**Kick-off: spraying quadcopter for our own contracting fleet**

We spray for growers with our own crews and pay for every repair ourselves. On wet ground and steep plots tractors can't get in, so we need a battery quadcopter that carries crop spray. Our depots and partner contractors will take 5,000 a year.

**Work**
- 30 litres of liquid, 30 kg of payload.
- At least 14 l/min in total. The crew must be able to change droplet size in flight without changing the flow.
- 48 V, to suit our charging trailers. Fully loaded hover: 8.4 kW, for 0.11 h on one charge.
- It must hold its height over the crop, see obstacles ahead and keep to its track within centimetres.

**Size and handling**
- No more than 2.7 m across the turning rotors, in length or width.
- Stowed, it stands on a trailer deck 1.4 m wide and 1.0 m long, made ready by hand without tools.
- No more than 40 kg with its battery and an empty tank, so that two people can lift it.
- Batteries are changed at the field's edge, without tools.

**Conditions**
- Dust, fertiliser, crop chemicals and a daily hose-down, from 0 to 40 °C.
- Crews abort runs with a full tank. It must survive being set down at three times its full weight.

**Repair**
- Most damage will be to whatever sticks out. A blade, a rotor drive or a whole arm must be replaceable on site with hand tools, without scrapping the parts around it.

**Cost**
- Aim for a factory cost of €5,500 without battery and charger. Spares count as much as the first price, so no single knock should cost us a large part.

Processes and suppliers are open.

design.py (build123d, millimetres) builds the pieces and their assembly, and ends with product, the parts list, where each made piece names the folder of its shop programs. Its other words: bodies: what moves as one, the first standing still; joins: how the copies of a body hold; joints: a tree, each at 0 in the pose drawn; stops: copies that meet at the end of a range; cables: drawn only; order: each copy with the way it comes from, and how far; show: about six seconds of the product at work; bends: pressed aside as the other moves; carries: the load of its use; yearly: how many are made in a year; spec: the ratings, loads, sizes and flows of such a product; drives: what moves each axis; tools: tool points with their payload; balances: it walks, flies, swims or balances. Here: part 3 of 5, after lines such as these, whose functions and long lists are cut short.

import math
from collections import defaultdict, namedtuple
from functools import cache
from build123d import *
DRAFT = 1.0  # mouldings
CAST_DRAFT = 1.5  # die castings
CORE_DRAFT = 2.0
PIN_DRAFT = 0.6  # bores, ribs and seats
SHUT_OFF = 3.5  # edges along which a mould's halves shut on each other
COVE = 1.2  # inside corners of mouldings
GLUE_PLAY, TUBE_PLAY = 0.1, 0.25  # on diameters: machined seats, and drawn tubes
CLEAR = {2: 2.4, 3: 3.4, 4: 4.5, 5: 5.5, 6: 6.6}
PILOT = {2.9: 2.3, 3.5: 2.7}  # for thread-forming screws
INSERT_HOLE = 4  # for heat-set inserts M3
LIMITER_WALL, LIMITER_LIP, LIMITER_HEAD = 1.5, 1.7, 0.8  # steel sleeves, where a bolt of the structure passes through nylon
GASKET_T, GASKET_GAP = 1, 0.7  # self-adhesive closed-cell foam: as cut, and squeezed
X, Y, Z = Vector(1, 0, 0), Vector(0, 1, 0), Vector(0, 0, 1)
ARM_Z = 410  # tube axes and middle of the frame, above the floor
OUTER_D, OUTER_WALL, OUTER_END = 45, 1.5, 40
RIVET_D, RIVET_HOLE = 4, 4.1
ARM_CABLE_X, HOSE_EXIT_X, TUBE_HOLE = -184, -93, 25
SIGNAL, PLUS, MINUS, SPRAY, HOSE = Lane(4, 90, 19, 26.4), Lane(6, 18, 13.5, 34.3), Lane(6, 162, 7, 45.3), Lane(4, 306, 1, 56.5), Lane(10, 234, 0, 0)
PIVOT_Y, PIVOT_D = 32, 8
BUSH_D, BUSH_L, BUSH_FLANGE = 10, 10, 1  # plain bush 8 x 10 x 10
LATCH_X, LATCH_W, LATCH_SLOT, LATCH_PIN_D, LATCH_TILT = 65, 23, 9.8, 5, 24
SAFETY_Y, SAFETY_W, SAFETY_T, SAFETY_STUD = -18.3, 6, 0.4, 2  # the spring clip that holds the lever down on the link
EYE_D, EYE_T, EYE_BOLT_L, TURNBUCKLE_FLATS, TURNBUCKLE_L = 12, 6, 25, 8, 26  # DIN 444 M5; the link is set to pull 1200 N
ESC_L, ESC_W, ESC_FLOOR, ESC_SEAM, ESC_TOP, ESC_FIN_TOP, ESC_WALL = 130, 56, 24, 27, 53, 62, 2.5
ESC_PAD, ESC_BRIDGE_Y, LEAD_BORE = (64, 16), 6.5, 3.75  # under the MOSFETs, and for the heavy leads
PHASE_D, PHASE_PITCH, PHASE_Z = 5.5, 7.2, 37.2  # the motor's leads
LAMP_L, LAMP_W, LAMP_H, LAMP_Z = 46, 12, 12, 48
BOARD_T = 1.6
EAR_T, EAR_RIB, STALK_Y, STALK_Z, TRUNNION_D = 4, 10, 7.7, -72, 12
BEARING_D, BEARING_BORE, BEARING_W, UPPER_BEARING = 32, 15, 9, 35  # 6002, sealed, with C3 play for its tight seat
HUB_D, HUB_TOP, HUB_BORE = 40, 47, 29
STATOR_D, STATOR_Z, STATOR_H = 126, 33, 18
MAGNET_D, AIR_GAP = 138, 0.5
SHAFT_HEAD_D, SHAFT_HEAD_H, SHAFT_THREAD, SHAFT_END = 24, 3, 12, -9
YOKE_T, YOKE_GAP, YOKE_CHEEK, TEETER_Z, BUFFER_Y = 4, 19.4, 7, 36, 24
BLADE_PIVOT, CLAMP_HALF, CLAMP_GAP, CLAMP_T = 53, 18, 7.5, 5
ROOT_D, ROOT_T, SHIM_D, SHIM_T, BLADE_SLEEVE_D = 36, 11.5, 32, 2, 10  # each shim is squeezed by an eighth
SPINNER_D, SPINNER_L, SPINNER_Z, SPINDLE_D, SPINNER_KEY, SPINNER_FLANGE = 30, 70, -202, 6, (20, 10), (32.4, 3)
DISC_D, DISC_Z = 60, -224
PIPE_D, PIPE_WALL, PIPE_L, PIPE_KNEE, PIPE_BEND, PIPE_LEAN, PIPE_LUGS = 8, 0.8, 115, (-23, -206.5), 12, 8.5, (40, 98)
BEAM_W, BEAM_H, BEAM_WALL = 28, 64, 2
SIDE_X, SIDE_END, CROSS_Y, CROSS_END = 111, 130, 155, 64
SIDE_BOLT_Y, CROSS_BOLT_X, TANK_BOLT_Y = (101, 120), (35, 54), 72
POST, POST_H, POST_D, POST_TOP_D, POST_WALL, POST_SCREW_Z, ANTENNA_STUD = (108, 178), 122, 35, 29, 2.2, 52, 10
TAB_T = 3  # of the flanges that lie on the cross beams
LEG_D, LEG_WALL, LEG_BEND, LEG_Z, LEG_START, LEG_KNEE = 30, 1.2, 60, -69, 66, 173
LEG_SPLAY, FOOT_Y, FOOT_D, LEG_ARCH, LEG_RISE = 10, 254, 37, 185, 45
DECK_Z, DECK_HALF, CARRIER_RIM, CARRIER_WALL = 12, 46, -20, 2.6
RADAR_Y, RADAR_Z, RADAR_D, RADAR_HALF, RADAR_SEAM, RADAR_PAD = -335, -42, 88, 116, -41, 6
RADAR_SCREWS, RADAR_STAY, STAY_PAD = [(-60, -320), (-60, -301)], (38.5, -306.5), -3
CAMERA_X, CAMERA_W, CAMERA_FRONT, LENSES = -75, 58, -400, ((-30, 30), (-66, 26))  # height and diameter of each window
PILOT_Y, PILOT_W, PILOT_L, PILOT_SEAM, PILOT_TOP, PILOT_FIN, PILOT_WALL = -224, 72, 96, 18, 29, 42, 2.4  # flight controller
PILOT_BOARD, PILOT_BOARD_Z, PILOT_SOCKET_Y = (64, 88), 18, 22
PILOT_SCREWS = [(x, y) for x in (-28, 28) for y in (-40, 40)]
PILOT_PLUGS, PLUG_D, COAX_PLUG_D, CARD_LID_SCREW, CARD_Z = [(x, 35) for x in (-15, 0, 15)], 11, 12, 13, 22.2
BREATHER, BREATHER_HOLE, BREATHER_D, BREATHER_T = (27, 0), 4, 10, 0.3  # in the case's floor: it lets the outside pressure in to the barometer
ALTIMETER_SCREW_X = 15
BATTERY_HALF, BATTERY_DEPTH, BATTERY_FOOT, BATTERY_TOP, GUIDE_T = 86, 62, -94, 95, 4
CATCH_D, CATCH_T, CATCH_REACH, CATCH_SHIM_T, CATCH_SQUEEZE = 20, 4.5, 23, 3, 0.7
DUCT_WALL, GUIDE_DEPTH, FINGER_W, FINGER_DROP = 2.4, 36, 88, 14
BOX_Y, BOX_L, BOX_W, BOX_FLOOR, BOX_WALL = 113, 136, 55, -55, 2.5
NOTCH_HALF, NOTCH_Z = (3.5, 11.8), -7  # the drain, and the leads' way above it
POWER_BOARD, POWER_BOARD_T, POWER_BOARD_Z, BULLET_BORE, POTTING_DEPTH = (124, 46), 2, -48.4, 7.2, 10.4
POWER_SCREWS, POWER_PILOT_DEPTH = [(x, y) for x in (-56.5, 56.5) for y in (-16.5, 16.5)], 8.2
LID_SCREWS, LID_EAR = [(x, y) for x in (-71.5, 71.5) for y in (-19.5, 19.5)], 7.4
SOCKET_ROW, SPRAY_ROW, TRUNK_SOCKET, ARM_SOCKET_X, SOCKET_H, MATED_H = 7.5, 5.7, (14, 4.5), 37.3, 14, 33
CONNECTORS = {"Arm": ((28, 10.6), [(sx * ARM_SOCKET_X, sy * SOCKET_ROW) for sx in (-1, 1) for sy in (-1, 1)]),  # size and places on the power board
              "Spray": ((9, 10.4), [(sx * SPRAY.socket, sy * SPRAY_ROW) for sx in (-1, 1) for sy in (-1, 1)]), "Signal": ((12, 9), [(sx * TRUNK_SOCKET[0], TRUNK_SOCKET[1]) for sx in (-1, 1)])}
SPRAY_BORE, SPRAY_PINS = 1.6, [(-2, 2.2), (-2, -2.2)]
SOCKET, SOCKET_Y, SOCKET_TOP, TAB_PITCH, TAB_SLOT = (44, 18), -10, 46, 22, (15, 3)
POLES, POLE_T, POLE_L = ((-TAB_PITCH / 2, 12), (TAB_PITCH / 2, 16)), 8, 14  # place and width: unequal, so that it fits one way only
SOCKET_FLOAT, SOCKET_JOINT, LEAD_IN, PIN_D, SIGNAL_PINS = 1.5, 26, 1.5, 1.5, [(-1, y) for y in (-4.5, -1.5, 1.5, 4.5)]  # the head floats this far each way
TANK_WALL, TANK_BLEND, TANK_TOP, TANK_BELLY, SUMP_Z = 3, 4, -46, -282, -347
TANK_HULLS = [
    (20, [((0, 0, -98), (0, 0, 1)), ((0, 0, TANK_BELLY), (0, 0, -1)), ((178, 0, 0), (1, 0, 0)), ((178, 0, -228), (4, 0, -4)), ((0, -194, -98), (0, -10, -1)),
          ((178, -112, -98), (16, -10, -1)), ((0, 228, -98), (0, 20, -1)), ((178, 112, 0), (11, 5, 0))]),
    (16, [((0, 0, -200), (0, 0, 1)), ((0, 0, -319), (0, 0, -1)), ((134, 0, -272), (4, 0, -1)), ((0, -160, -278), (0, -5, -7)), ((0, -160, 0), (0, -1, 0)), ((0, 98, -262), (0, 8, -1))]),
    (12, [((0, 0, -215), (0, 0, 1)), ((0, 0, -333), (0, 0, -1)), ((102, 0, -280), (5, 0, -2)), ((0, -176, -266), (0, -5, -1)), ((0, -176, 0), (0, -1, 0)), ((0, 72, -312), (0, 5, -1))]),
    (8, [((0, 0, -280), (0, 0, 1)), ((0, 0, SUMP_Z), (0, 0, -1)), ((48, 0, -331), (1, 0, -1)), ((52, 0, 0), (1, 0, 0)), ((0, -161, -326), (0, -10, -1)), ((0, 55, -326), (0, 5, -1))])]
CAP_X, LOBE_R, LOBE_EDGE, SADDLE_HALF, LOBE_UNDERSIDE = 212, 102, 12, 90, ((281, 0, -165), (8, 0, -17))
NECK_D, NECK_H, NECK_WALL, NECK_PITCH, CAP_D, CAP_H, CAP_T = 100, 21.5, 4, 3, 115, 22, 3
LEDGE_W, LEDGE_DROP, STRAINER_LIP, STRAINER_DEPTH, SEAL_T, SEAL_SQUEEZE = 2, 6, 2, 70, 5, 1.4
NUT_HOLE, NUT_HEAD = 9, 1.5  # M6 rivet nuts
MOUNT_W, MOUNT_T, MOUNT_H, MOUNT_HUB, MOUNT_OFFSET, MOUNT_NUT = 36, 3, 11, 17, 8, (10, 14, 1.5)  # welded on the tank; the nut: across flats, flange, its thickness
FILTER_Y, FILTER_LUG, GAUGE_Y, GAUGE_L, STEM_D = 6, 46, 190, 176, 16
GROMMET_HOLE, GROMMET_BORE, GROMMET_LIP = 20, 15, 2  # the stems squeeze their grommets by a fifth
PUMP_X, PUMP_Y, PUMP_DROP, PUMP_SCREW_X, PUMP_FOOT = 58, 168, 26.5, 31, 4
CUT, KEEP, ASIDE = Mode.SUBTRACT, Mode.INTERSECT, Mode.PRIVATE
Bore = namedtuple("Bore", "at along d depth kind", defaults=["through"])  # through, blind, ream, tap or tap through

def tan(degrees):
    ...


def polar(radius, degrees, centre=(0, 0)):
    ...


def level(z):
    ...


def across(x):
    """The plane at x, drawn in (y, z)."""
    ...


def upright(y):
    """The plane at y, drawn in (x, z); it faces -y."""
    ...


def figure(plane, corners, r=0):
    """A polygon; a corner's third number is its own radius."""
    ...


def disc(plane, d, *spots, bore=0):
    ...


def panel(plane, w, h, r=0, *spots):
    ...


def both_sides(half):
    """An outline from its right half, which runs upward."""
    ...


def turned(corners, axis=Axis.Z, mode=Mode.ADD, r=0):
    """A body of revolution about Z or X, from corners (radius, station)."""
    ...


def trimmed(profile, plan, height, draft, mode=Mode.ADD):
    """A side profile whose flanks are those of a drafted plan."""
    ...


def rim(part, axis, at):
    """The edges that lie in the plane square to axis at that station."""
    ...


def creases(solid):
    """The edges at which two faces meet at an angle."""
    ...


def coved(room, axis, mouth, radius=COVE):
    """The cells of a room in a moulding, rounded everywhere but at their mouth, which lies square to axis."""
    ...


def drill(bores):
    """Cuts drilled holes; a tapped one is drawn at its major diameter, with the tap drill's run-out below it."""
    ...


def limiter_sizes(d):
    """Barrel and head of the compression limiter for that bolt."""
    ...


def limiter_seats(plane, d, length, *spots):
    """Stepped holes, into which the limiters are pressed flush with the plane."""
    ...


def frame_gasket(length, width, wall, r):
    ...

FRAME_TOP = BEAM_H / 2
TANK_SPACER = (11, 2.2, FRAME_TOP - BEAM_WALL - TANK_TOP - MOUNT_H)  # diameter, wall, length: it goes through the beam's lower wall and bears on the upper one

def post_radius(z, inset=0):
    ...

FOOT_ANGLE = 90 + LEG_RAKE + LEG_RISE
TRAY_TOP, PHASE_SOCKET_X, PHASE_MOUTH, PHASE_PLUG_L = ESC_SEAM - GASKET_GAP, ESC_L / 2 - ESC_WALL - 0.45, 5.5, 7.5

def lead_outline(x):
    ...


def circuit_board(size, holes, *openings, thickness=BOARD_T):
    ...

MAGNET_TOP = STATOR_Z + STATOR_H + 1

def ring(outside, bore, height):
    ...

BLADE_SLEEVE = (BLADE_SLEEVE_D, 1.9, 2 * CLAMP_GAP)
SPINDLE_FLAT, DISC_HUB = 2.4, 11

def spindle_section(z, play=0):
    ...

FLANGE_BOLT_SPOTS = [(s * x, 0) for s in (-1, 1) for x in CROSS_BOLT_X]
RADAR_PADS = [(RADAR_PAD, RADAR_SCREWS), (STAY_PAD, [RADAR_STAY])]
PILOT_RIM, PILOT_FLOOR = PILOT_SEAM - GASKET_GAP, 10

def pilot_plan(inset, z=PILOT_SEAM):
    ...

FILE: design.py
def make_pilot_base():
    """The lower half of the flight controller's case, on four feet."""
    with BuildPart() as part:
        extrude(pilot_plan(0, PILOT_RIM), 8 - PILOT_RIM, taper=CAST_DRAFT)
        extrude(pilot_plan(PILOT_WALL, PILOT_RIM), PILOT_FLOOR - PILOT_RIM, taper=CAST_DRAFT, mode=CUT)
        extrude(panel(level(8), 2.4, PILOT_L - 6, 0, *[(5 * k, 0) for k in range(-4, 5)]), -5.5, taper=3)
        extrude(disc(level(8), 9, *PILOT_SCREWS), -8, taper=CORE_DRAFT)
        extrude(disc(level(PILOT_FLOOR), 7, *PILOT_SCREWS), PILOT_BOARD_Z - PILOT_FLOOR, taper=CORE_DRAFT)
        extrude(disc(level(PILOT_BOARD_Z), CLEAR[3], *PILOT_SCREWS), -PILOT_BOARD_Z, taper=-CAST_DRAFT, mode=CUT)
        extrude(disc(level(PILOT_FLOOR), BREATHER_HOLE, BREATHER), -PILOT_WALL, taper=-CORE_DRAFT, mode=CUT)
    return part.part


CARD_FACE = Plane(origin=(0, (CARD_Z - PILOT_SEAM) * tan(CAST_DRAFT) - PILOT_L / 2, CARD_Z), x_dir=X, z_dir=(0, -1, tan(CAST_DRAFT)))
PILOT_BORES = [Bore(CARD_FACE.origin + X * x, -CARD_FACE.z_dir, 2, PILOT_WALL + 1, "tap through") for x in (-CARD_LID_SCREW, CARD_LID_SCREW)]


def card_slot():
    return extrude(panel(upright(PILOT_WALL + 1 - PILOT_L / 2), 17, 4, 1.5, (0, CARD_Z - 0.5)), 40, taper=-CORE_DRAFT, mode=ASIDE)


@cache
def pilot_lid_casting():
    ceiling = PILOT_TOP - 2
    with BuildPart() as part:
        extrude(pilot_plan(0), PILOT_TOP - PILOT_SEAM, taper=CAST_DRAFT)
        extrude(pilot_plan(PILOT_WALL), ceiling - PILOT_SEAM, taper=CAST_DRAFT, mode=CUT)
        trimmed(figure(across(0), [(-46, PILOT_TOP), (24, PILOT_TOP), (23.5, PILOT_FIN), (-30, PILOT_FIN), (-45.8, PILOT_TOP + 5)]),
                panel(level(PILOT_TOP), 2.4, PILOT_L, 0, *[(4.6 * k - 2.3, 0) for k in range(-4, 6)]), 14, 2.5)
        extrude(disc(level(ceiling), 7.4, *PILOT_SCREWS), PILOT_BOARD_Z + BOARD_T - ceiling, taper=CAST_DRAFT)
        extrude(disc(level(PILOT_TOP), CLEAR[3], *PILOT_SCREWS), -14, taper=-CAST_DRAFT, mode=CUT)
        extrude(disc(level(PILOT_TOP), PLUG_D, *PILOT_PLUGS[::2]), -2, mode=CUT)
        extrude(disc(level(PILOT_TOP), COAX_PLUG_D, PILOT_PLUGS[1]), -2, mode=CUT)
        add(card_slot(), mode=CUT)
    return part.part


def make_pilot_lid():
    with BuildPart() as part:
        add(pilot_lid_casting())
        drill(PILOT_BORES)
    return part.part


CARD_LID_T = 1.5


def card_plate(thickness):
    with BuildPart() as part:
        extrude(panel(level(0), 2 * CARD_LID_SCREW + 7, 8, 3), thickness)
        extrude(disc(level(0), CLEAR[2], (-CARD_LID_SCREW, 0), (CARD_LID_SCREW, 0)), thickness, mode=CUT)
    return part.part


def make_card_lid():
    return card_plate(CARD_LID_T)


def make_card_gasket():
    return card_plate(GASKET_T)


def make_pilot_gasket():
    return frame_gasket(PILOT_W, PILOT_L, PILOT_WALL, 5.5)


def make_pilot_board():
    return circuit_board(PILOT_BOARD, PILOT_SCREWS)


# ---------------------------------------------------------------- battery bay

BATTERY_SEAT = FRAME_TOP + GUIDE_T


def make_battery_guide():
    """Bridges the side beams; the battery's shoulder rests on it, and its wings wall the cables off from the battery's way."""
    face, side, reach, beam = BATTERY_DEPTH + 0.5, BATTERY_HALF + 0.5, SIDE_X + BEAM_W / 2, SIDE_X - BEAM_W / 2
    outline = [(side, face, 3), (side, 0.2), (beam + 2, 0.2), (beam + 2, 48, 4), (reach, 62, 5), (reach, 83, 5)]
    cells = extrude(panel(level(FRAME_TOP), 37.5, 14, 2, *[(40.5 * k, face + 9.7) for k in (-1.5, -0.5, 0.5, 1.5)]), -GUIDE_DEPTH, taper=-0.5, mode=ASIDE)
    with BuildPart() as part:
        extrude(figure(level(BATTERY_SEAT), both_sides(outline)), -GUIDE_T, taper=DRAFT)
        extrude(panel(level(FRAME_TOP), 164, 19, 3, (0, face + 9.7)), -GUIDE_DEPTH, taper=DRAFT)
        add(coved(cells, Axis.Z, FRAME_TOP - GUIDE_DEPTH), mode=CUT)
        extrude(panel(level(FRAME_TOP), DUCT_WALL, face + 2, 0, *[(s * (side + 0.1 + DUCT_WALL / 2), face / 2 + 1.3) for s in (-1, 1)]), -GUIDE_DEPTH, taper=PIN_DRAFT)
        fillet([e for e in rim(part, Axis.Z, FRAME_TOP) if abs(abs(e.center().X) - side - 0.1 - DUCT_WALL) < 0.01], COVE)
        limiter_seats(level(BATTERY_SEAT), 6, GUIDE_T, (-SIDE_X, TANK_BOLT_Y), (SIDE_X, TANK_BOLT_Y))
    return part.part


CATCH_SEAT, CATCH_H = FRAME_TOP + NUT_HEAD, BLADE_SLEEVE[2] - CATCH_SHIM_T + CATCH_SQUEEZE


def make_battery_catch():
    """A turn button on each side beam, over a lug of the battery; a squeezed shim keeps it as it is set."""
    r = CATCH_D / 2
    with BuildPart() as part:
        extrude(disc(level(CATCH_H), CATCH_D - 3.5), -CATCH_H, taper=DRAFT)
        extrude(figure(level(CATCH_H), [(r, -r, r - 0.5), (r, r, r - 0.5), (-CATCH_REACH, r, 5), (-CATCH_REACH, -r, 5)]), -CATCH_T, taper=DRAFT)
        extrude(disc(level(0), BLADE_SLEEVE_D + 0.2), CATCH_H, taper=-PIN_DRAFT, mode=CUT)
    return part.part


def make_catch_shim():
    return ring(CATCH_D - 2, BLADE_SLEEVE_D + 0.2, CATCH_SHIM_T)


BOX_RIM, POWER_TOP = FRAME_TOP + TAB_T, POWER_BOARD_Z + POWER_BOARD_T
POTTING_TOP = POWER_TOP + POTTING_DEPTH


def box_room(inset):
    room = extrude(panel(level(BOX_RIM), BOX_L - 2 * inset, BOX_W - 2 * inset, 6 - inset), BOX_FLOOR + inset - BOX_RIM, taper=DRAFT, mode=ASIDE)
    return coved(room, Axis.Z, BOX_RIM, COVE + BOX_WALL - inset)[0]


def box_notches():
    (drain, notch), top, lean = NOTCH_HALF, BOX_RIM + 1, tan(SHUT_OFF)
    side = [(drain, POTTING_TOP, 1), (drain + (NOTCH_Z - POTTING_TOP) * lean, NOTCH_Z, 2), (notch, NOTCH_Z, 3), (notch + (top - NOTCH_Z) * lean, top)]
    return trimmed(figure(across(0), both_sides(side)), panel(level(BOX_FLOOR), BOX_L - 2, BOX_W), top - BOX_FLOOR, -SHUT_OFF, ASIDE)


def make_power_box():
    """Hangs on the rear cross beam. The leads leave through a notch at each end, which runs down to the potting and drains it."""
    floor = BOX_FLOOR + BOX_WALL - POWER_BOARD_Z
    with BuildPart() as part:
        add(box_room(0))
        extrude(panel(level(FRAME_TOP), 124, BEAM_W + 8, 3, (0, CROSS_Y - BOX_Y - 4)), TAB_T)
        fillet(ShapeList(rim(part, Axis.Z, FRAME_TOP)).filter_by(Axis.X).sort_by(Axis.Y)[0], COVE)
        extrude(disc(level(BOX_RIM), LID_EAR, *LID_SCREWS), -8, taper=DRAFT)
        extrude(panel(level(BOX_RIM), 4, 4, 0, *[(x - math.copysign(3.5, x), y) for x, y in LID_SCREWS]), -8, taper=DRAFT)
        add(box_room(BOX_WALL), mode=CUT)
        add(box_notches(), mode=CUT)
        limiter_seats(Plane(Pos(0, CROSS_Y - BOX_Y, BOX_RIM)), 6, TAB_T, *FLANGE_BOLT_SPOTS)
        extrude(disc(level(BOX_RIM), INSERT_HOLE, *LID_SCREWS), -8, mode=CUT)
        extrude(disc(level(POWER_BOARD_Z), 6.2, *POWER_SCREWS), floor, taper=-DRAFT)
        extrude(panel(level(POWER_BOARD_Z), SOCKET[0], 1.6, 0, (0, SOCKET_Y - 7), (0, SOCKET_Y + 7)), floor, taper=-DRAFT)  # bear the battery's push
        fillet([e for e in rim(part, Axis.Z, BOX_FLOOR + BOX_WALL) if abs(e.center().X) < SOCKET[0] and abs(e.center().Y) < BOX_W / 2 - 7], COVE)
        extrude(disc(level(BOX_FLOOR), 6.2, *POWER_SCREWS), -3.4, taper=CORE_DRAFT)
        extrude(disc(level(POWER_BOARD_Z), PILOT[2.9], *POWER_SCREWS), -POWER_PILOT_DEPTH, mode=CUT)
    return part.part


def make_power_lid():
    with BuildPart() as part:
        extrude(panel(level(BOX_RIM), BOX_L, BOX_W, 6), BOX_WALL)
        extrude(panel(level(BOX_RIM), 2 * LID_SCREWS[-1][0] + LID_EAR, 2 * LID_SCREWS[-1][1] + LID_EAR, LID_EAR / 2), BOX_WALL)
        extrude(disc(level(BOX_RIM), CLEAR[3], *LID_SCREWS), BOX_WALL, mode=CUT)
        extrude(panel(level(BOX_RIM), *[v + 2 * SOCKET_FLOAT for v in SOCKET], 2, (0, SOCKET_Y)), BOX_WALL, mode=CUT)
    return part.part


def connector_places(kind):
    return [Pos(x, y, POWER_TOP) * Rot(0, 0, 180 * (x < 0)) for x, y in CONNECTORS[kind][1]]


def make_potting():
    """Drowns the board and the feet of its sockets."""
    with BuildPart() as part:
        add(box_room(BOX_WALL))
        split(bisect_by=level(POTTING_TOP), keep=Keep.BOTTOM)
        add(make_power_box(), mode=CUT)
        extrude(panel(level(POWER_BOARD_Z), *POWER_BOARD), POWER_BOARD_T, mode=CUT)
        extrude(disc(level(POWER_TOP), 5.6, *POWER_SCREWS), 2.5, mode=CUT)
        extrude(disc(level(POWER_TOP), 3, *POWER_SCREWS), BOX_FLOOR - POWER_TOP, mode=CUT)
        for size, spots in CONNECTORS.values():
            extrude(panel(level(POWER_TOP), *size, 1.5, *spots), POTTING_DEPTH, mode=CUT)
        add([make_battery_socket().moved(Pos(0, SOCKET_Y, 0)), *[make_arm_socket().moved(place) for place in connector_places("Arm")]], mode=CUT)
    return part.part


def make_power_board():
    bullets = [(sx * lane.socket, sy * SOCKET_ROW) for lane in (PLUS, MINUS) for sx in (-1, 1) for sy in (-1, 1)]
    return circuit_board(POWER_BOARD, POWER_SCREWS, panel(level(0), *TAB_SLOT, 1.49, *[(x, SOCKET_Y) for x, _ in POLES]), disc(level(0), BULLET_BORE, *bullets),
                         disc(level(0), SPRAY_BORE, *[tuple((place * Pos(pin)).position)[:2] for place in connector_places("Spray") for pin in SPRAY_PINS]), thickness=POWER_BOARD_T)


# ---------------------------------------------------------------- tank

TANK_NUTS = [(x, y) for x in (-SIDE_X, SIDE_X) for y in (-TANK_BOLT_Y, TANK_BOLT_Y)]
PUMP_NUTS = [(x + dx, PUMP_Y) for x in (-PUMP_X, PUMP_X) for dx in (-PUMP_SCREW_X, PUMP_SCREW_X)]
FILLERS = [(-CAP_X, 0), (CAP_X, 0)]
TANK_DECK = TANK_HULLS[0][1][0][0][2]
MOUNTS = [*[Plane((x, y, TANK_TOP), X * math.copysign(1, x), Z) for x, y in TANK_NUTS], *[Plane((x, y, TANK_BELLY), -Y, -Z) for x, y in PUMP_NUTS], Plane((0, FILTER_Y - FILTER_LUG, SUMP_Z), -Y, -Z)]
TANK_BORES = [Bore((0, FILTER_Y, SUMP_Z), Z, GROMMET_HOLE, 5), Bore((0, GAUGE_Y, TANK_DECK), -Z, GROMMET_HOLE, 5)]


def hull(radius, facets, inset):
    """A block bounded by flat facets, with all its edges rounded."""
    with BuildPart(mode=ASIDE) as part:
        Box(900, 900, 900)
        for (x, y, z), (u, v, w) in facets:
            for s in (1, -1) if u else (1,):
                split(bisect_by=Plane(origin=(s * x, y, z), z_dir=(s * u, v, w)).offset(-radius), keep=Keep.BOTTOM)
        offset(amount=radius - inset, kind=Kind.ARC)
    return part.part


def shoulder(inset):
    """The right shoulder, with its grip."""
    r, (point, normal) = LOBE_R - inset, LOBE_UNDERSIDE
    with BuildPart(mode=ASIDE) as part:
        with BuildSketch(level(TANK_TOP - inset)):
            with Locations((CAP_X, 0)):
                Circle(r)
                Rectangle(CAP_X - SADDLE_HALF - inset, 2 * r, align=(Align.MAX, Align.CENTER))
        extrude(amount=-260)
        split(bisect_by=Plane(origin=point, z_dir=normal).offset(-inset), keep=Keep.BOTTOM)
        fillet([e for e in part.edges() if e.length > 1 and not (abs(e.center().X - CAP_X) < 0.1 and e.geom_type == GeomType.LINE)], LOBE_EDGE - inset)
        with BuildPart():
            extrude(panel(level(TANK_TOP - 3 - inset), 80 - 2 * inset, 76 - 2 * inset, 28 - inset, (CAP_X + LOBE_R - 19, 0)), 2 * inset - 24)
            fillet(edges().filter_by(Axis.Z, reverse=True), 9 - inset)
    return part.part


def tank_body(inset):
    right = shoulder(inset)
    with BuildPart(mode=ASIDE) as part:
        add([hull(radius, facets, inset) for radius, facets in TANK_HULLS])
        add([right, right.rotate(Axis.Z, 180)])
        fillet(creases(part.part), TANK_BLEND + inset)
    return part.part


def make_tank():
    outside, inside = tank_body(0), tank_body(TANK_WALL)
    with BuildPart() as part:
        add(outside)
        add(inside, mode=CUT)
        extrude(disc(level(TANK_TOP), NECK_D, *FILLERS), -2 * TANK_WALL, mode=CUT)
        drill(TANK_BORES)
    return part.part


def make_tank_mount():
    """Hot-plate welded on the tank's whole wall, with a nut trapped in it; it spreads the bolt's pull."""
    flats, flange, thick = MOUNT_NUT
    reach = MOUNT_W / 2 + MOUNT_OFFSET - 3
    with BuildPart() as part:
        extrude(panel(level(0), MOUNT_W, MOUNT_W, 6, (MOUNT_OFFSET, 0)), MOUNT_T, taper=CORE_DRAFT)
        extrude(disc(level(0), MOUNT_HUB), MOUNT_H - 0.2, taper=DRAFT)
        for angle, end in ((0, reach), (-45, reach - 4), (45, reach - 4), (-90, MOUNT_W / 2 - 2), (90, MOUNT_W / 2 - 2)):
            turn = Rot(0, 0, angle)
            trimmed(figure(Plane(turn * Plane.XZ.location), [(6, 0), (end, 0), (end - 0.2, MOUNT_T + 0.5), (8, MOUNT_H - 1), (6, MOUNT_H - 1)]), panel(Plane(turn), 80, 2.2), MOUNT_H, DRAFT)
        extrude(disc(level(thick), flange + 0.2), -thick, taper=-CORE_DRAFT, mode=CUT)
        extrude(hexagon(level(MOUNT_H), flats - 0.05), -MOUNT_H, taper=-PIN_DRAFT, mode=CUT)
    return part.part

NECK_FLANGE, NECK_SPIGOT, NECK_THREAD_L = 2, 6, 15
NECK_MINOR = NECK_D - 1.08 * NECK_PITCH
CAP_RISE, CAP_SKIRT, VENT_D = SEAL_T - SEAL_SQUEEZE, CAP_T - CAP_H, 8
LEDGE_Z, LEDGE_R = NECK_H - LEDGE_DROP, NECK_D / 2 - NECK_WALL - LEDGE_W


@cache
def neck_moulding():
    r, bore = NECK_D / 2, NECK_D / 2 - NECK_WALL
    with BuildPart() as part:
        turned([(bore + 0.4, -NECK_SPIGOT), (r - 0.5, -NECK_SPIGOT), (r, -TANK_WALL), (r, 0), (r + 6, 0), (r + 6, NECK_FLANGE), (r + 0.6, NECK_FLANGE), (r + 0.3, NECK_H), (bore + 0.1, NECK_H),
                (bore, LEDGE_Z), (LEDGE_R, LEDGE_Z), (LEDGE_R + 0.1, LEDGE_Z - 1.5), (bore + 0.1, LEDGE_Z - 3.5)])
    return part.part


def make_filler_neck():
    """Spin-welded into the tank; z = 0 is the tank's top. The strainer hangs on its ledge, below the rim that the cap seals on."""
    r = NECK_D / 2
    with BuildPart() as part:
        add(neck_moulding())
        turned([(r, NECK_FLANGE), (r + 1, NECK_FLANGE), (r + 1, NECK_H), (r - 0.5, NECK_H), (r, NECK_H - 0.5)], mode=CUT)
    return part.part


@cache
def cap_moulding():
    """z = 0 is its sealing face; the thread goes into the inner skirt."""
    r, neck, bore = CAP_D / 2, NECK_D / 2, NECK_MINOR / 2
    with BuildPart() as part:
        turned([(VENT_D / 2, CAP_T), (r - 0.9, CAP_T, 2.5), (r - 0.5, CAP_SKIRT), (r - 2.6, CAP_SKIRT), (r - 3, 0), (neck + 2.4, 0), (neck + 2.1, CAP_SKIRT), (bore + 0.2, CAP_SKIRT), (bore, 0), (VENT_D / 2, 0)])
        extrude(disc(level(CAP_SKIRT), 2.4, *[polar(r - 1.2, 10 * k) for k in range(36)]), CAP_H - 3.5, taper=DRAFT)  # grip
        extrude(panel(level(CAP_T), r - 13, 4, 1.5, (r / 2 + 2.5, 0)), 1.2, taper=10)
    return part.part


def make_cap():
    with BuildPart() as part:
        add(cap_moulding())
        extrude(disc(level(CAP_SKIRT), NECK_D), -CAP_RISE - CAP_SKIRT, mode=CUT)
    return part.part


def make_cap_seal():
    return ring(NECK_MINOR + 0.6, NECK_D - 17, SEAL_T)


def make_strainer():
    r, lip = LEDGE_R - 0.3, LEDGE_R + LEDGE_W - 0.3
    with BuildPart() as part:
        turned([(0, -STRAINER_DEPTH), (r - 6, -STRAINER_DEPTH, 4), (r, 0), (lip, 0), (lip, STRAINER_LIP), (r - 1.5, STRAINER_LIP), (r - 7.4, 1.6 - STRAINER_DEPTH, 2.5), (0, 1.6 - STRAINER_DEPTH)])
        for k in range(30):
            extrude(panel(Plane(Pos(0, 0, -STRAINER_DEPTH) * Rot(0, 0, 12 * k)), 20, 1.2, 0, (24, 0)), 1.6, mode=CUT)
    return part.part


# ---------------------------------------------------------------- bought parts

HEADS = {"ISO4762": {2: (3.8, 2), 3: (5.5, 3), 4: (7, 4), 5: (8.5, 5), 6: (10, 6)}, "ISO7380": {3: (5.7, 1.65), 4: (7.6, 2.2), 5: (9.5, 2.75), 6: (10.5, 3.3)},
         "TAPPING": {2.9: (5.5, 2.4), 3.5: (6.6, 2.9)}}
NUTS = {"ISO10511": {4: (7, 3.2, 5), 5: (8, 4.7, 6.2), 6: (10, 5.2, 7)}, "ISO4035": {5: (8, 2.5, 2.5), 10: (16, 5, 5)}}  # across flats, hexagon's height, whole height


def hexagon(plane, flats):
    return figure(plane, [polar(flats / math.sqrt(3), 60 * k) for k in range(6)])


def make_fastener(code):
    """A screw, nut or insert by its standard and size."""
    standard, size = code.split()
    d, length = ([float(v) for v in size.lstrip("M").split("x")] + [0])[:2]
    with BuildPart() as part:
        if standard in HEADS:
            head, high = HEADS[standard][d]
            crown = [(head / 2, 0.9 * high), (0.45 * head, high)] if standard == "ISO4762" else [(head / 2, 0.3 * high), (0.4 * head, 0.72 * high), (0.22 * head, high)]
            tip = [(0.1 * d, -length), (d / 2, 0.8 * d - length)] if standard == "TAPPING" else [(0.38 * d, -length), (d / 2, 0.12 * d - length)]
            turned([(0, -length), *tip, (d / 2, 0), (head / 2, 0), *crown, (0, high)])
            extrude(hexagon(level(high), 0.36 * head if standard != "ISO4762" else 0.8 * d), -0.55 * high, mode=CUT)
        elif standard in NUTS:
            flats, body, high = NUTS[standard][d]
            extrude(hexagon(level(0), flats), body)
            extrude(disc(level(0), 0.92 * flats), high)
            extrude(disc(level(0), d), high, mode=CUT)
        else:
            extrude(disc(level(0), d + 1, bore=d), -length)
    return part.part


def revolved(corners):
    with BuildPart() as part:
        turned(corners)
    return part.part


def set_rivet(length):
    return revolved([(0.8, -length), (RIVET_D / 2, -length), (RIVET_D / 2, 0), (4, 0), (3.6, 0.6), (2, 1.2), (0.8, 1.2)])


def make_blind_rivet():
    return set_rivet(9)


def make_short_rivet():
    return set_rivet(7)


def limiter(d, length):
    bore, (barrel, head) = CLEAR[d] / 2, (v / 2 for v in limiter_sizes(d))
    return revolved([(bore, -length), (barrel - 0.3, -length), (barrel, 0.5 - length), (barrel, -LIMITER_HEAD), (head, -LIMITER_HEAD), (head, 0), (bore, 0)])


def make_frame_limiter():
    return limiter(6, TAB_T)


def make_guide_limiter():
    return limiter(6, GUIDE_T)


def make_ear_limiter():
    return limiter(5, EAR_T)


NUT_NECK, OPEN_NUT_L = 7.5, 14


def make_open_rivet_nut():
    return revolved([(4.45, 0), (6.5, 0), (6.5, NUT_HEAD), (3.6, NUT_HEAD), (3.6, -NUT_NECK), (3, -NUT_NECK), (3, -OPEN_NUT_L), (4.45, -OPEN_NUT_L)])


def make_mount_nut():
    flats, flange, thick = MOUNT_NUT
    with BuildPart() as part:
        extrude(hexagon(level(0), flats), MOUNT_H)
        extrude(disc(level(0), flange), thick)
        extrude(disc(level(0), 6), MOUNT_H, mode=CUT)
    return part.part


def make_spring_pin():
    r, half = LATCH_PIN_D / 2 + 0.02, (LATCH_W + 1) / 2  # 5.5 across until it is driven in
    with BuildPart() as part:
        turned([(r - 1, -half), (r - 0.5, -half), (r, 1 - half), (r, half - 1), (r - 0.5, half), (r - 1, half)])
        extrude(panel(level(0), 0.6, r, 0, (0, -r)), half, both=True, mode=CUT)
    return part.part


SHAFT_NUT_H = 7.6


def make_shaft_nut():
    with BuildPart() as part:
        turned([(SHAFT_THREAD / 2, 0), (9, 0), (10.5, 1), (10.5, 5), (9, 5), (9, SHAFT_NUT_H), (SHAFT_THREAD / 2, SHAFT_NUT_H)])
        for k in range(4):
            extrude(panel(Plane(Rot(0, 0, 90 * k)), 3, 3, 0, (10.6, 0)), 5, mode=CUT)
    return part.part


def tube_grommet(bore):
    """Bent to the outer tube, whose axis is x."""
    inside = OUTER_D - 2 * OUTER_WALL
    with BuildPart() as part:
        extrude(disc(level(0), TUBE_HOLE + 6, bore=bore), -OUTER_D)
        extrude(disc(across(0), OUTER_D + 2 * GROMMET_LIP, bore=inside - 2 * GROMMET_LIP), TUBE_HOLE, both=True, mode=KEEP)
        with BuildPart(mode=CUT):
            extrude(disc(across(0), OUTER_D, bore=inside), TUBE_HOLE, both=True)
            extrude(disc(level(0), TUBE_HOLE), -OUTER_D, mode=CUT)
    return part.part


def make_exit_grommet():
    return tube_grommet(TUBE_HOLE - 6)


def make_blank_grommet():
    return tube_grommet(0)


def make_tank_grommet():
    bore, hole, lip = GROMMET_BORE / 2, GROMMET_HOLE / 2, GROMMET_LIP
    return revolved([(bore, lip), (hole + 2.5, lip, 0.8), (hole + 2.5, 0), (hole, 0), (hole, -TANK_WALL), (hole + 1.2, -TANK_WALL), (hole - 0.5, -TANK_WALL - lip), (bore, -TANK_WALL - lip)])


P_CLIP_REACH, P_CLIP_RISE, P_CLIP_T = 13, 7.3, 1.6


def make_hose_clip():
    """A P-clip: its screw's axis is z, and the hose runs along y."""
    with BuildPart() as part:
        extrude(panel(level(0), P_CLIP_REACH + 6, 12, 0, (3 - P_CLIP_REACH / 2, 0)), P_CLIP_T)
        extrude(disc(upright(0), 2 * P_CLIP_RISE, (-P_CLIP_REACH, P_CLIP_RISE)), 7.2, both=True)
        extrude(disc(upright(0), HOSE.d, (-P_CLIP_REACH, P_CLIP_RISE)), 7.2, both=True, mode=CUT)
        extrude(disc(level(0), 5.3), P_CLIP_T, mode=CUT)
    return part.part


def make_bush():
    r, length = PIVOT_D / 2 + 0.02, BUSH_L - BUSH_FLANGE
    return revolved([(r, -length), (BUSH_D / 2 - 0.4, -length), (BUSH_D / 2, 0.8 - length), (BUSH_D / 2, 0), (7.5, 0), (7.5, BUSH_FLANGE), (r, BUSH_FLANGE)])


def make_bearing_inner():
    return ring(20.4, BEARING_BORE, BEARING_W)


def make_bearing_outer():
    return ring(BEARING_D, 21, BEARING_W)


WIDE_WASHER, CATCH_WASHER = (15, 5.3, 1), (18, 6.4, 1.6)  # ISO 7093 M5 and M6


def make_wide_washer():
    return ring(*WIDE_WASHER)


def make_catch_washer():
    return ring(*CATCH_WASHER)


def make_tank_spacer():
    d, wall, length = TANK_SPACER
    return ring(d, d - 2 * wall, length)


def make_eye_bolt():
    with BuildPart() as part:
        extrude(disc(across(0), EYE_D), EYE_T / 2, both=True)
        extrude(disc(upright(0), 5), -EYE_BOLT_L)
        extrude(disc(across(0), LATCH_PIN_D + 0.1), EYE_T, both=True, mode=CUT)
    return part.part


def make_turnbuckle():
    with BuildPart() as part:
        extrude(hexagon(level(0), TURNBUCKLE_FLATS), TURNBUCKLE_L)
        extrude(disc(level(0), 5), TURNBUCKLE_L, mode=CUT)
    return part.part


def make_safety_clip():
    """z = 0 is its back; its legs press on the eye bolt's shank, below the middle."""
    inside = [(2.3, -SAFETY_T), (2.3, -3), (2.6, -6.3), (1.85, -8), (2.9, -10.2)]
    outside = [(x + SAFETY_T, z) for x, z in inside[:0:-1]] + [(inside[0][0] + SAFETY_T, 0)]
    with BuildPart() as part:
        extrude(figure(upright(0), both_sides(inside + outside)), SAFETY_W / 2, both=True)
        extrude(disc(level(0), SAFETY_STUD), -SAFETY_T, mode=CUT)
    return part.part


def make_drive_stud():
    return revolved([(0, -4), (SAFETY_STUD / 2, -4), (SAFETY_STUD / 2, 0), (1.75, 0), (1.3, 1), (0, 1.3)])


SLOTS, MAGNETS, TOOTH_ROOT = 36, 42, 47


def make_stator():
    """Laminations on a spoked hub."""
    with BuildPart() as part:
        with BuildSketch(level(STATOR_Z)):
            Circle(STATOR_D / 2)
            Circle(STATOR_D / 2 - 1.6, mode=CUT)
            Circle(TOOTH_ROOT)
            with PolarLocations(TOOTH_ROOT + 7, SLOTS):
                Rectangle(16, 4)
            with PolarLocations(STATOR_D / 2, SLOTS, 180 / SLOTS):
                Rectangle(6, 2, mode=CUT)
            Circle(TOOTH_ROOT - 3.5, mode=CUT)
        extrude(amount=STATOR_H)
        with BuildSketch(level(STATOR_Z)):
            Circle(HUB_D / 2 + 3)
            with PolarLocations(33, 6):
                Rectangle(24, 4)
            Circle(HUB_D / 2, mode=CUT)
        extrude(amount=HUB_TOP - STATOR_Z - 1)
    return part.part


def make_winding():
    """The coils, and the ring of their connections under the stator."""
    with BuildPart() as part:
        with Locations((0, 0, STATOR_Z + STATOR_H / 2)), PolarLocations(TOOTH_ROOT + 7, SLOTS):
            Box(13, 7.6, STATOR_H + 5)
            Box(14, 4, STATOR_H, mode=CUT)
        extrude(disc(level(STATOR_Z - 2), 2 * TOOTH_ROOT + 12, bore=2 * TOOTH_ROOT + 4), -3)
    return part.part


def make_magnet_ring():
    iron = MAGNET_D / 2 - 2.5
    with BuildPart() as part:
        with BuildSketch(level(MAGNET_TOP)):
            Circle(MAGNET_D / 2)
            Circle(iron, mode=CUT)
            with PolarLocations(STATOR_D / 2 + AIR_GAP + 1.7, MAGNETS):
                Rectangle(3.4, 7.5)
        extrude(amount=-STATOR_H - 2)
    return part.part


BUFFER_H = TEETER_Z - CLAMP_GAP - CLAMP_T - YOKE_T


def make_buffer():
    return revolved([(0, -YOKE_T), (2, -YOKE_T), (2, 0), (7, 0), (7, BUFFER_H - 5), (4, BUFFER_H + 0.4), (0, BUFFER_H + 0.4)])


def make_thermal_pad():
    with BuildPart() as part:
        extrude(panel(level(0), *ESC_PAD, 2), 1.2)  # squeezed to 1
    return part.part


def make_breather():
    with BuildPart() as part:
        extrude(disc(level(0), BREATHER_D), BREATHER_T)
    return part.part


def make_arm_lamp():
    with BuildPart() as part:
        extrude(panel(level(0), LAMP_W - 0.2, LAMP_L), LAMP_H)
        fillet([e for e in part.edges() if e.center().Z > 1 and e.center().X < LAMP_W / 4], 5)
    return part.part


SPINDLE_END = DISC_Z + 2 - SPINNER_Z


def make_atomizer_motor():
    with BuildPart() as part:
        extrude(disc(level(0), SPINNER_D), SPINNER_L)
        extrude(disc(level(SPINNER_L), SPINNER_FLANGE[0]), -SPINNER_FLANGE[1])
        extrude(disc(level(0), SPINDLE_D + 0.06), SPINNER_L - 3, mode=CUT)
        extrude(panel(level(SPINNER_L), *SPINNER_KEY), 5)  # terminal block, which also keys it
    return part.part


def make_atomizer_shaft():
    with BuildPart() as part:
        extrude(disc(level(SPINDLE_END + DISC_HUB - 1), SPINDLE_D), SPINNER_L - 2.1 - SPINDLE_END - DISC_HUB)
        extrude(spindle_section(SPINDLE_END), DISC_HUB)
        extrude(disc(level(SPINDLE_END), 3), 9, mode=CUT)
    return part.part


VALVE_H, HOSE_BORE = 24, 6.4


def make_drip_valve():
    r = HOSE_BORE / 2
    return revolved([(PIPE_D / 2, -8), (7, -8), (9, -4), (9, 9), (6, 12), (4, 12), (4, VALVE_H), (r, VALVE_H), (r, 0), (PIPE_D / 2, 0)])


def make_antenna():
    with BuildPart() as part:
        turned([(2.5, -11), (ANTENNA_STUD / 2, -11), (ANTENNA_STUD / 2, 0), (post_radius(0, POST_WALL + 0.1), 0), (post_radius(60, POST_WALL + 0.1), 60), (10, 62), (10, POST_H - 8), (0, POST_H - 8), (0, 4), (2.5, 4)])
        extrude(disc(upright(-6), 3, (0, POST_SCREW_Z)), 12, mode=CUT)
    return part.part


def make_foot():
    """A length of rubber hose, pushed over the leg's bend."""
    with BuildPart() as part:
        revolve(disc(upright(0), FOOT_D, (LEG_BEND, 0), bore=LEG_D), Axis.Z, FOOT_ANGLE)
    return part.part


RADAR_HOUSING_D = RADAR_D + 2


def make_radar():
    r, big, cap = RADAR_D / 2, RADAR_HOUSING_D / 2, RADAR_HALF - 9
    with BuildPart() as part:
        turned([(0, 6 - RADAR_HALF), (big, 6 - RADAR_HALF, 4), (big, RADAR_SEAM), (r - 1, RADAR_SEAM), (r - 1, RADAR_SEAM + 1), (r, RADAR_SEAM + 1),
                (r, cap), (r - 0.8, cap), (r - 0.8, cap + 1), (r, cap + 1), (r, RADAR_HALF, 4), (0, RADAR_HALF)], Axis.X)
        with BuildPart():
            extrude(disc(across(-RADAR_HALF), RADAR_D - 4), 7)
            extrude(panel(across(-RADAR_HALF), 100, 4, 0, *[(0, 8 * k) for k in range(-4, 5)]), 5, mode=CUT)
        extrude(figure(across(-DECK_HALF), [(-4, 10), (43, 10), (43, RADAR_PAD - RADAR_Z, 2), (-4, RADAR_PAD - RADAR_Z, 2)]), -31)
        extrude(disc(level(STAY_PAD - RADAR_Z), 8.6, (RADAR_STAY[0], RADAR_STAY[1] - RADAR_Y)), -15)
        for pad, spots in RADAR_PADS:
            extrude(disc(level(pad - RADAR_Z), 4, *[(x, y - RADAR_Y) for x, y in spots]), -11, mode=CUT)
    return part.part


def make_camera():
    front = CAMERA_FRONT - RADAR_Y
    with BuildPart() as part:
        extrude(figure(across(CAMERA_X), [(front, -42, 3), (front, 33, 2), (-20, 45, 6), (-12, 30), (-12, -46)]), CAMERA_W / 2, both=True)
        extrude(figure(upright(0), [(CAMERA_X + s * x, z) for s in (-1, 1) for x, z in ((20, -47), (CAMERA_W / 2, -36), (CAMERA_W / 2, 32), (23, 47))[::s]]), 80, mode=KEEP)
        extrude(disc(across(0), RADAR_HOUSING_D), RADAR_HALF, both=True, mode=CUT)
        for z, d in LENSES:
            extrude(disc(upright(front), d, (CAMERA_X, z - RADAR_Z)), -3, mode=CUT)
    return part.part


def lens(d):
    return revolved([(0, -3), (d / 2, -3), (d / 2, -0.5), (d / 3, 0.6), (0, 1.2)])


def make_lamp_lens():
    return lens(LENSES[0][1])


def make_camera_lens():
    return lens(LENSES[1][1])


def make_altimeter():
    with BuildPart() as part:
        extrude(panel(level(0), 46, 46, 6), -30)
        extrude(disc(level(0), 3, (-ALTIMETER_SCREW_X, 0), (ALTIMETER_SCREW_X, 0)), -8, mode=CUT)
    return part.part


def elbow_plug(d):
    with BuildPart() as part:
        turned([(0, -4), ((d - GLUE_PLAY) / 2, -4), ((d - GLUE_PLAY) / 2, 0), (7, 0), (7, 15, 4), (0, 15)])
        extrude(disc(upright(0), 10, (0, 8)), -16)
    return part.part


def make_plug():
    return elbow_plug(PLUG_D)


def make_trunk_plug():
    return elbow_plug(PLUG_D)


def make_coax_plug():
    return elbow_plug(COAX_PLUG_D)


def keyed(plane, w, h, at=(0, 0)):
    """A connector's outline, with one corner cut off."""
    x, y = at
    return figure(plane, [(x - w / 2, y - h / 2), (x + w / 2, y - h / 2), (x + w / 2, y + h / 2 - 2.5), (x + w / 2 - 2.5, y + h / 2), (x - w / 2, y + h / 2)], 0.8)


PHASE_SHELL, NOSE_L, SHELL_WALL = (24, 10), 7, 1.2


def plug_nose(plane, size, at=(0, 0), play=0, mode=Mode.ADD):
    """With a ramped barb on each side."""
    w, h = (v - 2 * SHELL_WALL - play for v in size)
    extrude(keyed(plane, w, h, at), play - NOSE_L, mode=mode)
    extrude(panel(plane.offset(-3 - play), 2.4 - play, h + 0.8, 0, (at[0] - 0.6, at[1])), -2.2, taper=9, mode=mode)


def make_phase_socket():
    """Shuts the case's notch."""
    with BuildPart() as part:
        extrude(lead_outline(0), ESC_WALL)
        extrude(panel(across(0), 30, 12.5, 2, (0, PHASE_Z - 0.4)), -3)
        extrude(panel(across(0), *PHASE_SHELL, 2, (0, PHASE_Z)), PHASE_MOUTH)
        plug_nose(across(PHASE_MOUTH), PHASE_SHELL, (0, PHASE_Z), mode=CUT)
    return part.part


def make_phase_plug():
    with BuildPart() as part:
        extrude(panel(across(0), *PHASE_SHELL, 2, (0, PHASE_Z)), PHASE_PLUG_L)
        plug_nose(across(0), PHASE_SHELL, (0, PHASE_Z), 0.05)
    return part.part


def board_socket(size, pins=()):
    with BuildPart() as part:
        extrude(panel(level(0), *size, 1.5), SOCKET_H)
        plug_nose(level(SOCKET_H), size, mode=CUT)
        for x in pins:
            extrude(disc(level(0), BULLET_BORE - 0.2, (x, 0)), -3)
    return part.part


def board_plug(size):
    with BuildPart() as part:
        extrude(panel(level(SOCKET_H), *size, 1.5), MATED_H - SOCKET_H)
        plug_nose(level(SOCKET_H), size, play=0.05)
    return part.part


def make_arm_socket():
    return board_socket(CONNECTORS["Arm"][0], [lane.socket - ARM_SOCKET_X for lane in (PLUS, MINUS)])


def make_arm_plug():
    return board_plug(CONNECTORS["Arm"][0])


def make_spray_socket():
    return board_socket(CONNECTORS["Spray"][0])


def make_spray_plug():
    return board_plug(CONNECTORS["Spray"][0])


def make_signal_socket():
    return board_socket(CONNECTORS["Signal"][0])


def make_signal_plug():
    return board_plug(CONNECTORS["Signal"][0])


def grip_screws():
    """The pack's own screws, which hold its handle."""
    return extrude(disc(level(BATTERY_TOP - 5), 6, (-60, 30), (60, 30)), -8, taper=-15, mode=ASIDE)


def make_battery():
    shoulder, lid = BATTERY_DEPTH + 5, BATTERY_TOP - 5
    with BuildPart() as part:
        extrude(panel(level(BATTERY_FOOT), 2 * BATTERY_HALF, 2 * BATTERY_DEPTH, 8), BATTERY_SEAT - BATTERY_FOOT)
        chamfer(rim(part, Axis.Z, BATTERY_FOOT), 4)
        extrude(panel(level(BATTERY_SEAT), 2 * BATTERY_HALF, 2 * shoulder, 10), lid - 22 - BATTERY_SEAT)
        extrude(panel(level(lid - 22), 2 * BATTERY_HALF - 4, 2 * shoulder - 3, 10), 22)
        extrude(panel(level(lid), 3, 44, 0, *[(6.5 * k, -38) for k in range(-9, 10)]), 5)  # cooling fins
        extrude(panel(level(lid), FINGER_W, 56, 6, (0, 46)), -FINGER_DROP, mode=CUT)  # room for the fingers under the handle
        extrude(panel(upright(1.5 - shoulder), 7, 2, 0, *[(x, lid - 6 - 4 * k) for x in (-64, 64) for k in range(3)]), -1.5, mode=CUT)  # vents
        extrude(panel(level(SOCKET_TOP + 0.5), 60, 56, 6, (0, shoulder + 22)), 26)
        for x, wide in POLES:
            extrude(panel(level(SOCKET_TOP + 0.5), wide, POLE_T, 2, (x, BOX_Y + SOCKET_Y)), -POLE_L)
        chamfer(rim(part, Axis.Z, SOCKET_TOP + 0.5 - POLE_L), LEAD_IN)
        extrude(disc(level(SOCKET_TOP + 0.5), PIN_D, *[(x, BOX_Y + SOCKET_Y + y) for x, y in SIGNAL_PINS]), -POLE_L / 2)
        lug = CATCH_SEAT + CATCH_H - CATCH_T
        extrude(figure(across(0), both_sides([(18, lug - 5), (18, lug - 1.5), (10, lug)])), BATTERY_HALF + 9.5, both=True)  # ramped, for the catches
        add(grip_screws(), mode=CUT)
    return part.part


def make_battery_grip():
    """Handle and corner bumpers."""
    lid, reach = BATTERY_TOP - 5, BATTERY_HALF - 3
    with BuildPart() as part:
        extrude(panel(level(lid), reach - FINGER_W / 2, 20, 4, *[(s * (reach + FINGER_W / 2) / 2, 30) for s in (-1, 1)]), 8)
        extrude(panel(level(lid), 104, 32, 8, (0, 2)), 6)
        extrude(panel(level(lid), 6, 10, 0, (-48, 19), (48, 19)), 6)
        extrude(figure(upright(40), [(-50, lid + 7), (-28, lid + 23, 30), (28, lid + 23, 30), (50, lid + 7), (36, lid + 7), (24, lid + 16, 20), (-24, lid + 16, 20), (-36, lid + 7)]), 20)
        for s in (-1, 1):
            extrude(panel(level(lid), 12, 110, 3, (s * (reach - 8), 0)), 4)
            extrude(panel(level(lid), 20, 26, 6, (s * (reach - 10), -52), (s * (reach - 10), 52)), 13, taper=8)
        add(grip_screws())
    return part.part


def make_battery_socket():
    """The half that is soldered in; braids within it lead on to the head."""
    with BuildPart() as part:
        extrude(panel(level(POWER_TOP), *SOCKET, 2), SOCKET_JOINT - POWER_TOP)
        for x, _ in POLES:
            extrude(panel(level(POWER_TOP), TAB_SLOT[0] - 2.6, TAB_SLOT[1] - 1, 0, (x, 0)), -4)
    return part.part


def make_socket_head():
    """Floats on the soldered half, so that its funnels find the battery's poles."""
    with BuildPart() as part:
        extrude(panel(level(SOCKET_JOINT), *SOCKET, 2), SOCKET_TOP - SOCKET_JOINT)
        extrude(panel(level(BOX_RIM - 0.1), 15, SOCKET[1] + 4.6 * SOCKET_FLOAT, 1), -4)  # under the lid, which takes the battery's pull
        for x, wide in POLES:
            extrude(panel(level(SOCKET_TOP), wide + 0.1, POLE_T + 0.1, 2, (x, 0)), -POLE_L, mode=CUT)
            extrude(panel(level(SOCKET_TOP), wide + 2 * LEAD_IN, POLE_T + 2 * LEAD_IN, 2 + LEAD_IN, (x, 0)), -2 * LEAD_IN, taper=30, mode=CUT)
        extrude(disc(level(SOCKET_TOP), PIN_D + 0.1, *SIGNAL_PINS), -POLE_L, mode=CUT)
    return part.part


def stem(d, wall, barb=0.5):
    """From the tip of a stem that snaps through a wall, up to its shoulder at z = 0."""
    r = d / 2
    return [(r - 0.4, -wall - 2), (r + barb, -wall - 0.4), (r + barb, -wall - 0.1), (r, -wall - 0.1), (r, 0)]


def make_cap_vent():
    return revolved([(2.25, -CAP_T - 2), *stem(VENT_D, CAP_T, 0.3), (7, 0), (6.5, 2), (2.25, 2)])


FILTER_H, FILTER_REACH, FILTER_SPLAY, BARB_D, BARB_L = 26, 42, 35, 10, 12
STEM_L = TANK_WALL + 2 * GROMMET_LIP
FILTER_PORTS = {s: Plane(origin=(0, 0, -FILTER_H / 2), z_dir=polar(1, 90 - s * FILTER_SPLAY)) for s in (-1, 1)}


def make_filter():
    """Its lug is screwed to the tank. With its cock shut, the bowl comes off to clean the mesh; with the cock open, that drains the tank."""
    lug, bowl = level(GROMMET_LIP - MOUNT_H), 6 - FILTER_H
    with BuildPart() as part:
        turned([(0, -FILTER_H), (28, -FILTER_H, 3), (28, bowl), (26.3, bowl), (27, 0), *[(r, -z) for r, z in stem(STEM_D, STEM_L)[::-1]], (0, STEM_L + 2)])
        extrude(panel(lug, 22, FILTER_LUG, 8, (0, -FILTER_LUG / 2 - 10)), -PUMP_FOOT)
        extrude(disc(lug, CLEAR[6], (0, -FILTER_LUG)), -PUMP_FOOT, mode=CUT)
        extrude(disc(across(24), 11, (0, -8)), 8)
        extrude(panel(across(32), 24, 5, 2, (0, -8)), 8)
        for port in FILTER_PORTS.values():
            extrude(disc(port.offset(20), BARB_D), FILTER_REACH - 20)
            extrude(disc(port.offset(20), 8), FILTER_REACH - 20, mode=CUT)
        turned([(0, 3 - FILTER_H), (23, 3 - FILTER_H), (23, -3), (6, -3), (6, STEM_L + 3), (0, STEM_L + 3)], mode=CUT)
    return part.part


def make_level_gauge():
    return revolved([(0, -GAUGE_L), (4, -GAUGE_L), (4, 6 - GAUGE_L), (7, 6 - GAUGE_L), (7, 31 - GAUGE_L), (4, 31 - GAUGE_L), (4, -STEM_L - 2), *stem(STEM_D, STEM_L), (15, 0), (15, 12, 3), (0, 12)])


PUMP_HEAD, PUMP_TAIL, PUMP_BORE = -52, 44, 40  # along y from the foot's screws
PUMP_INLET, PUMP_OUTLET, PUMP_ELBOW_Y = (0, PUMP_HEAD - BARB_L, -12), (0, -10, -37), -38


def make_pump():
    """Its axis is y; liquid comes in at the head's face and leaves by the elbow under it."""
    (_, in_y, in_z), (_, out_y, out_z) = PUMP_INLET, PUMP_OUTLET
    with BuildPart() as part:
        extrude(disc(upright(PUMP_TAIL), 44), PUMP_TAIL + 22)
        extrude(disc(upright(-22), 56), -22 - PUMP_HEAD)
        extrude(panel(level(0), 16, 30), PUMP_DROP - 1)
        extrude(panel(level(PUMP_DROP), 2 * PUMP_SCREW_X + 14, 30, 5), -PUMP_FOOT)
        extrude(disc(level(out_z - 7), 14, (0, PUMP_ELBOW_Y)), 24)
        for d, mode in ((BARB_D, Mode.ADD), (8, CUT)):
            extrude(disc(upright(in_y), d, (0, in_z)), -BARB_L - 5, mode=mode)
            extrude(disc(upright(out_y), d, (0, out_z)), out_y - PUMP_ELBOW_Y, mode=mode)
        extrude(disc(level(out_z - 5), 9, (0, PUMP_ELBOW_Y)), 26, mode=CUT)
        extrude(disc(upright(-26), PUMP_BORE), 22, mode=CUT)
        extrude(disc(upright(PUMP_TAIL - 4), 8.06), 70, mode=CUT)
        extrude(disc(level(PUMP_DROP), CLEAR[6], (-PUMP_SCREW_X, 0), (PUMP_SCREW_X, 0)), -PUMP_FOOT, mode=CUT)
    return part.part


def make_pump_rotor():
    with BuildPart() as part:
        extrude(disc(upright(PUMP_TAIL - 4.1), 8), 70)
        with BuildSketch(upright(-26.1)):
            Circle(8)
            with PolarLocations(PUMP_BORE / 2 - 7.2, 8):
                Rectangle(14, 2.4)
        extrude(amount=21.8)
    return part.part


def pump_place(sx):
    return Pos(sx * PUMP_X, PUMP_Y, TANK_BELLY - MOUNT_H - PUMP_DROP)


FILTER_PLACE, SUCTION_D, PUSHED_ON, CLAMP_W = Pos(0, FILTER_Y, SUMP_Z - GROMMET_LIP), 14, 11, 7


def suction_ends(sx):
    """The tips of the filter's and the pump's barb, each facing the way that the liquid runs."""
    return Plane(FILTER_PLACE * FILTER_PORTS[sx].location).offset(FILTER_REACH), Plane(origin=(pump_place(sx) * Pos(PUMP_INLET)).position, z_dir=Y)


def suction_hose(sx):
    start, end = suction_ends(sx)
    with BuildPart() as part:
        sweep(disc(start, SUCTION_D, bore=BARB_D - 0.3), Edge.make_spline([start.origin, end.origin], [start.z_dir, end.z_dir]))
        extrude(disc(start, SUCTION_D, bore=BARB_D - 0.3), -PUSHED_ON)
        extrude(disc(end, SUCTION_D, bore=BARB_D - 0.3), PUSHED_ON)
    return part.part


def make_left_suction_hose():
    return suction_hose(-1)


def make_right_suction_hose():
    return suction_hose(1)


def make_hose_clamp():
    with BuildPart() as part:
        extrude(disc(level(0), SUCTION_D + 0.6), CLAMP_W)
        extrude(panel(level(0), 6, 4, 1, (0, SUCTION_D / 2 + 1.5)), CLAMP_W)
        extrude(disc(level(0), SUCTION_D - 0.6), CLAMP_W, mode=CUT)
    return part.part


METER_L = 44


def make_flowmeter():
    return revolved([(BARB_D / 2, -10), (8, -10), (8, 0), (12, 2), (12, 28), (4, 30), (4, METER_L), (HOSE_BORE / 2, METER_L), (HOSE_BORE / 2, 0), (BARB_D / 2, 0)])


# ---------------------------------------------------------------- where each copy lies, and how it comes there

# Ranges of the joints that are worked by hand
FOLD, STRAP_OPEN, LINK_OPEN, LEVER_OPEN, BLADE_FOLD, TEETER, STALK_FOLD = 137, 102, 251, 199, (-118, 122), 3, 78

UNLATCHED = {"lever": 130, "link": 80, "strap": 100}

CORE = Pos(0, 0, ARM_Z)
PLACES, BODIES = defaultdict(list), defaultdict(list, frame=[])
STANDARD, ORDER, JOINS, JOINTS, DRIVES, BENDS, STOPS = {}, [], [], [], [], [], []
KINDS = {"ISO4762": "Cap screw", "ISO7380": "Button screw", "TAPPING": "Tapping screw", "ISO10511": "Lock nut", "ISO4035": "Thin nut", "INSERT": "Insert"}


def point(frame, *at):
    return [round(v, 3) for v in (frame * Pos(*at)).position]


def heading(frame, way):
    return [round(v, 6) for v in (frame * Pos(way)).position - frame.position]


def facing(at, way):
    """The place of a round part whose z points that way."""
    return Plane(origin=at, z_dir=way).location


def join(how, host, *guests):
    JOINS.extend([guest, host, how] for guest in guests)


def hinge(name, on, frame, at, axis, limits=None, **more):
    JOINTS.append({"name": name, "type": "hinge", "on": on, "moves": name, "at": point(frame, *at), "axis": heading(frame, axis), **({"range": list(limits)} if limits else {}), **more})
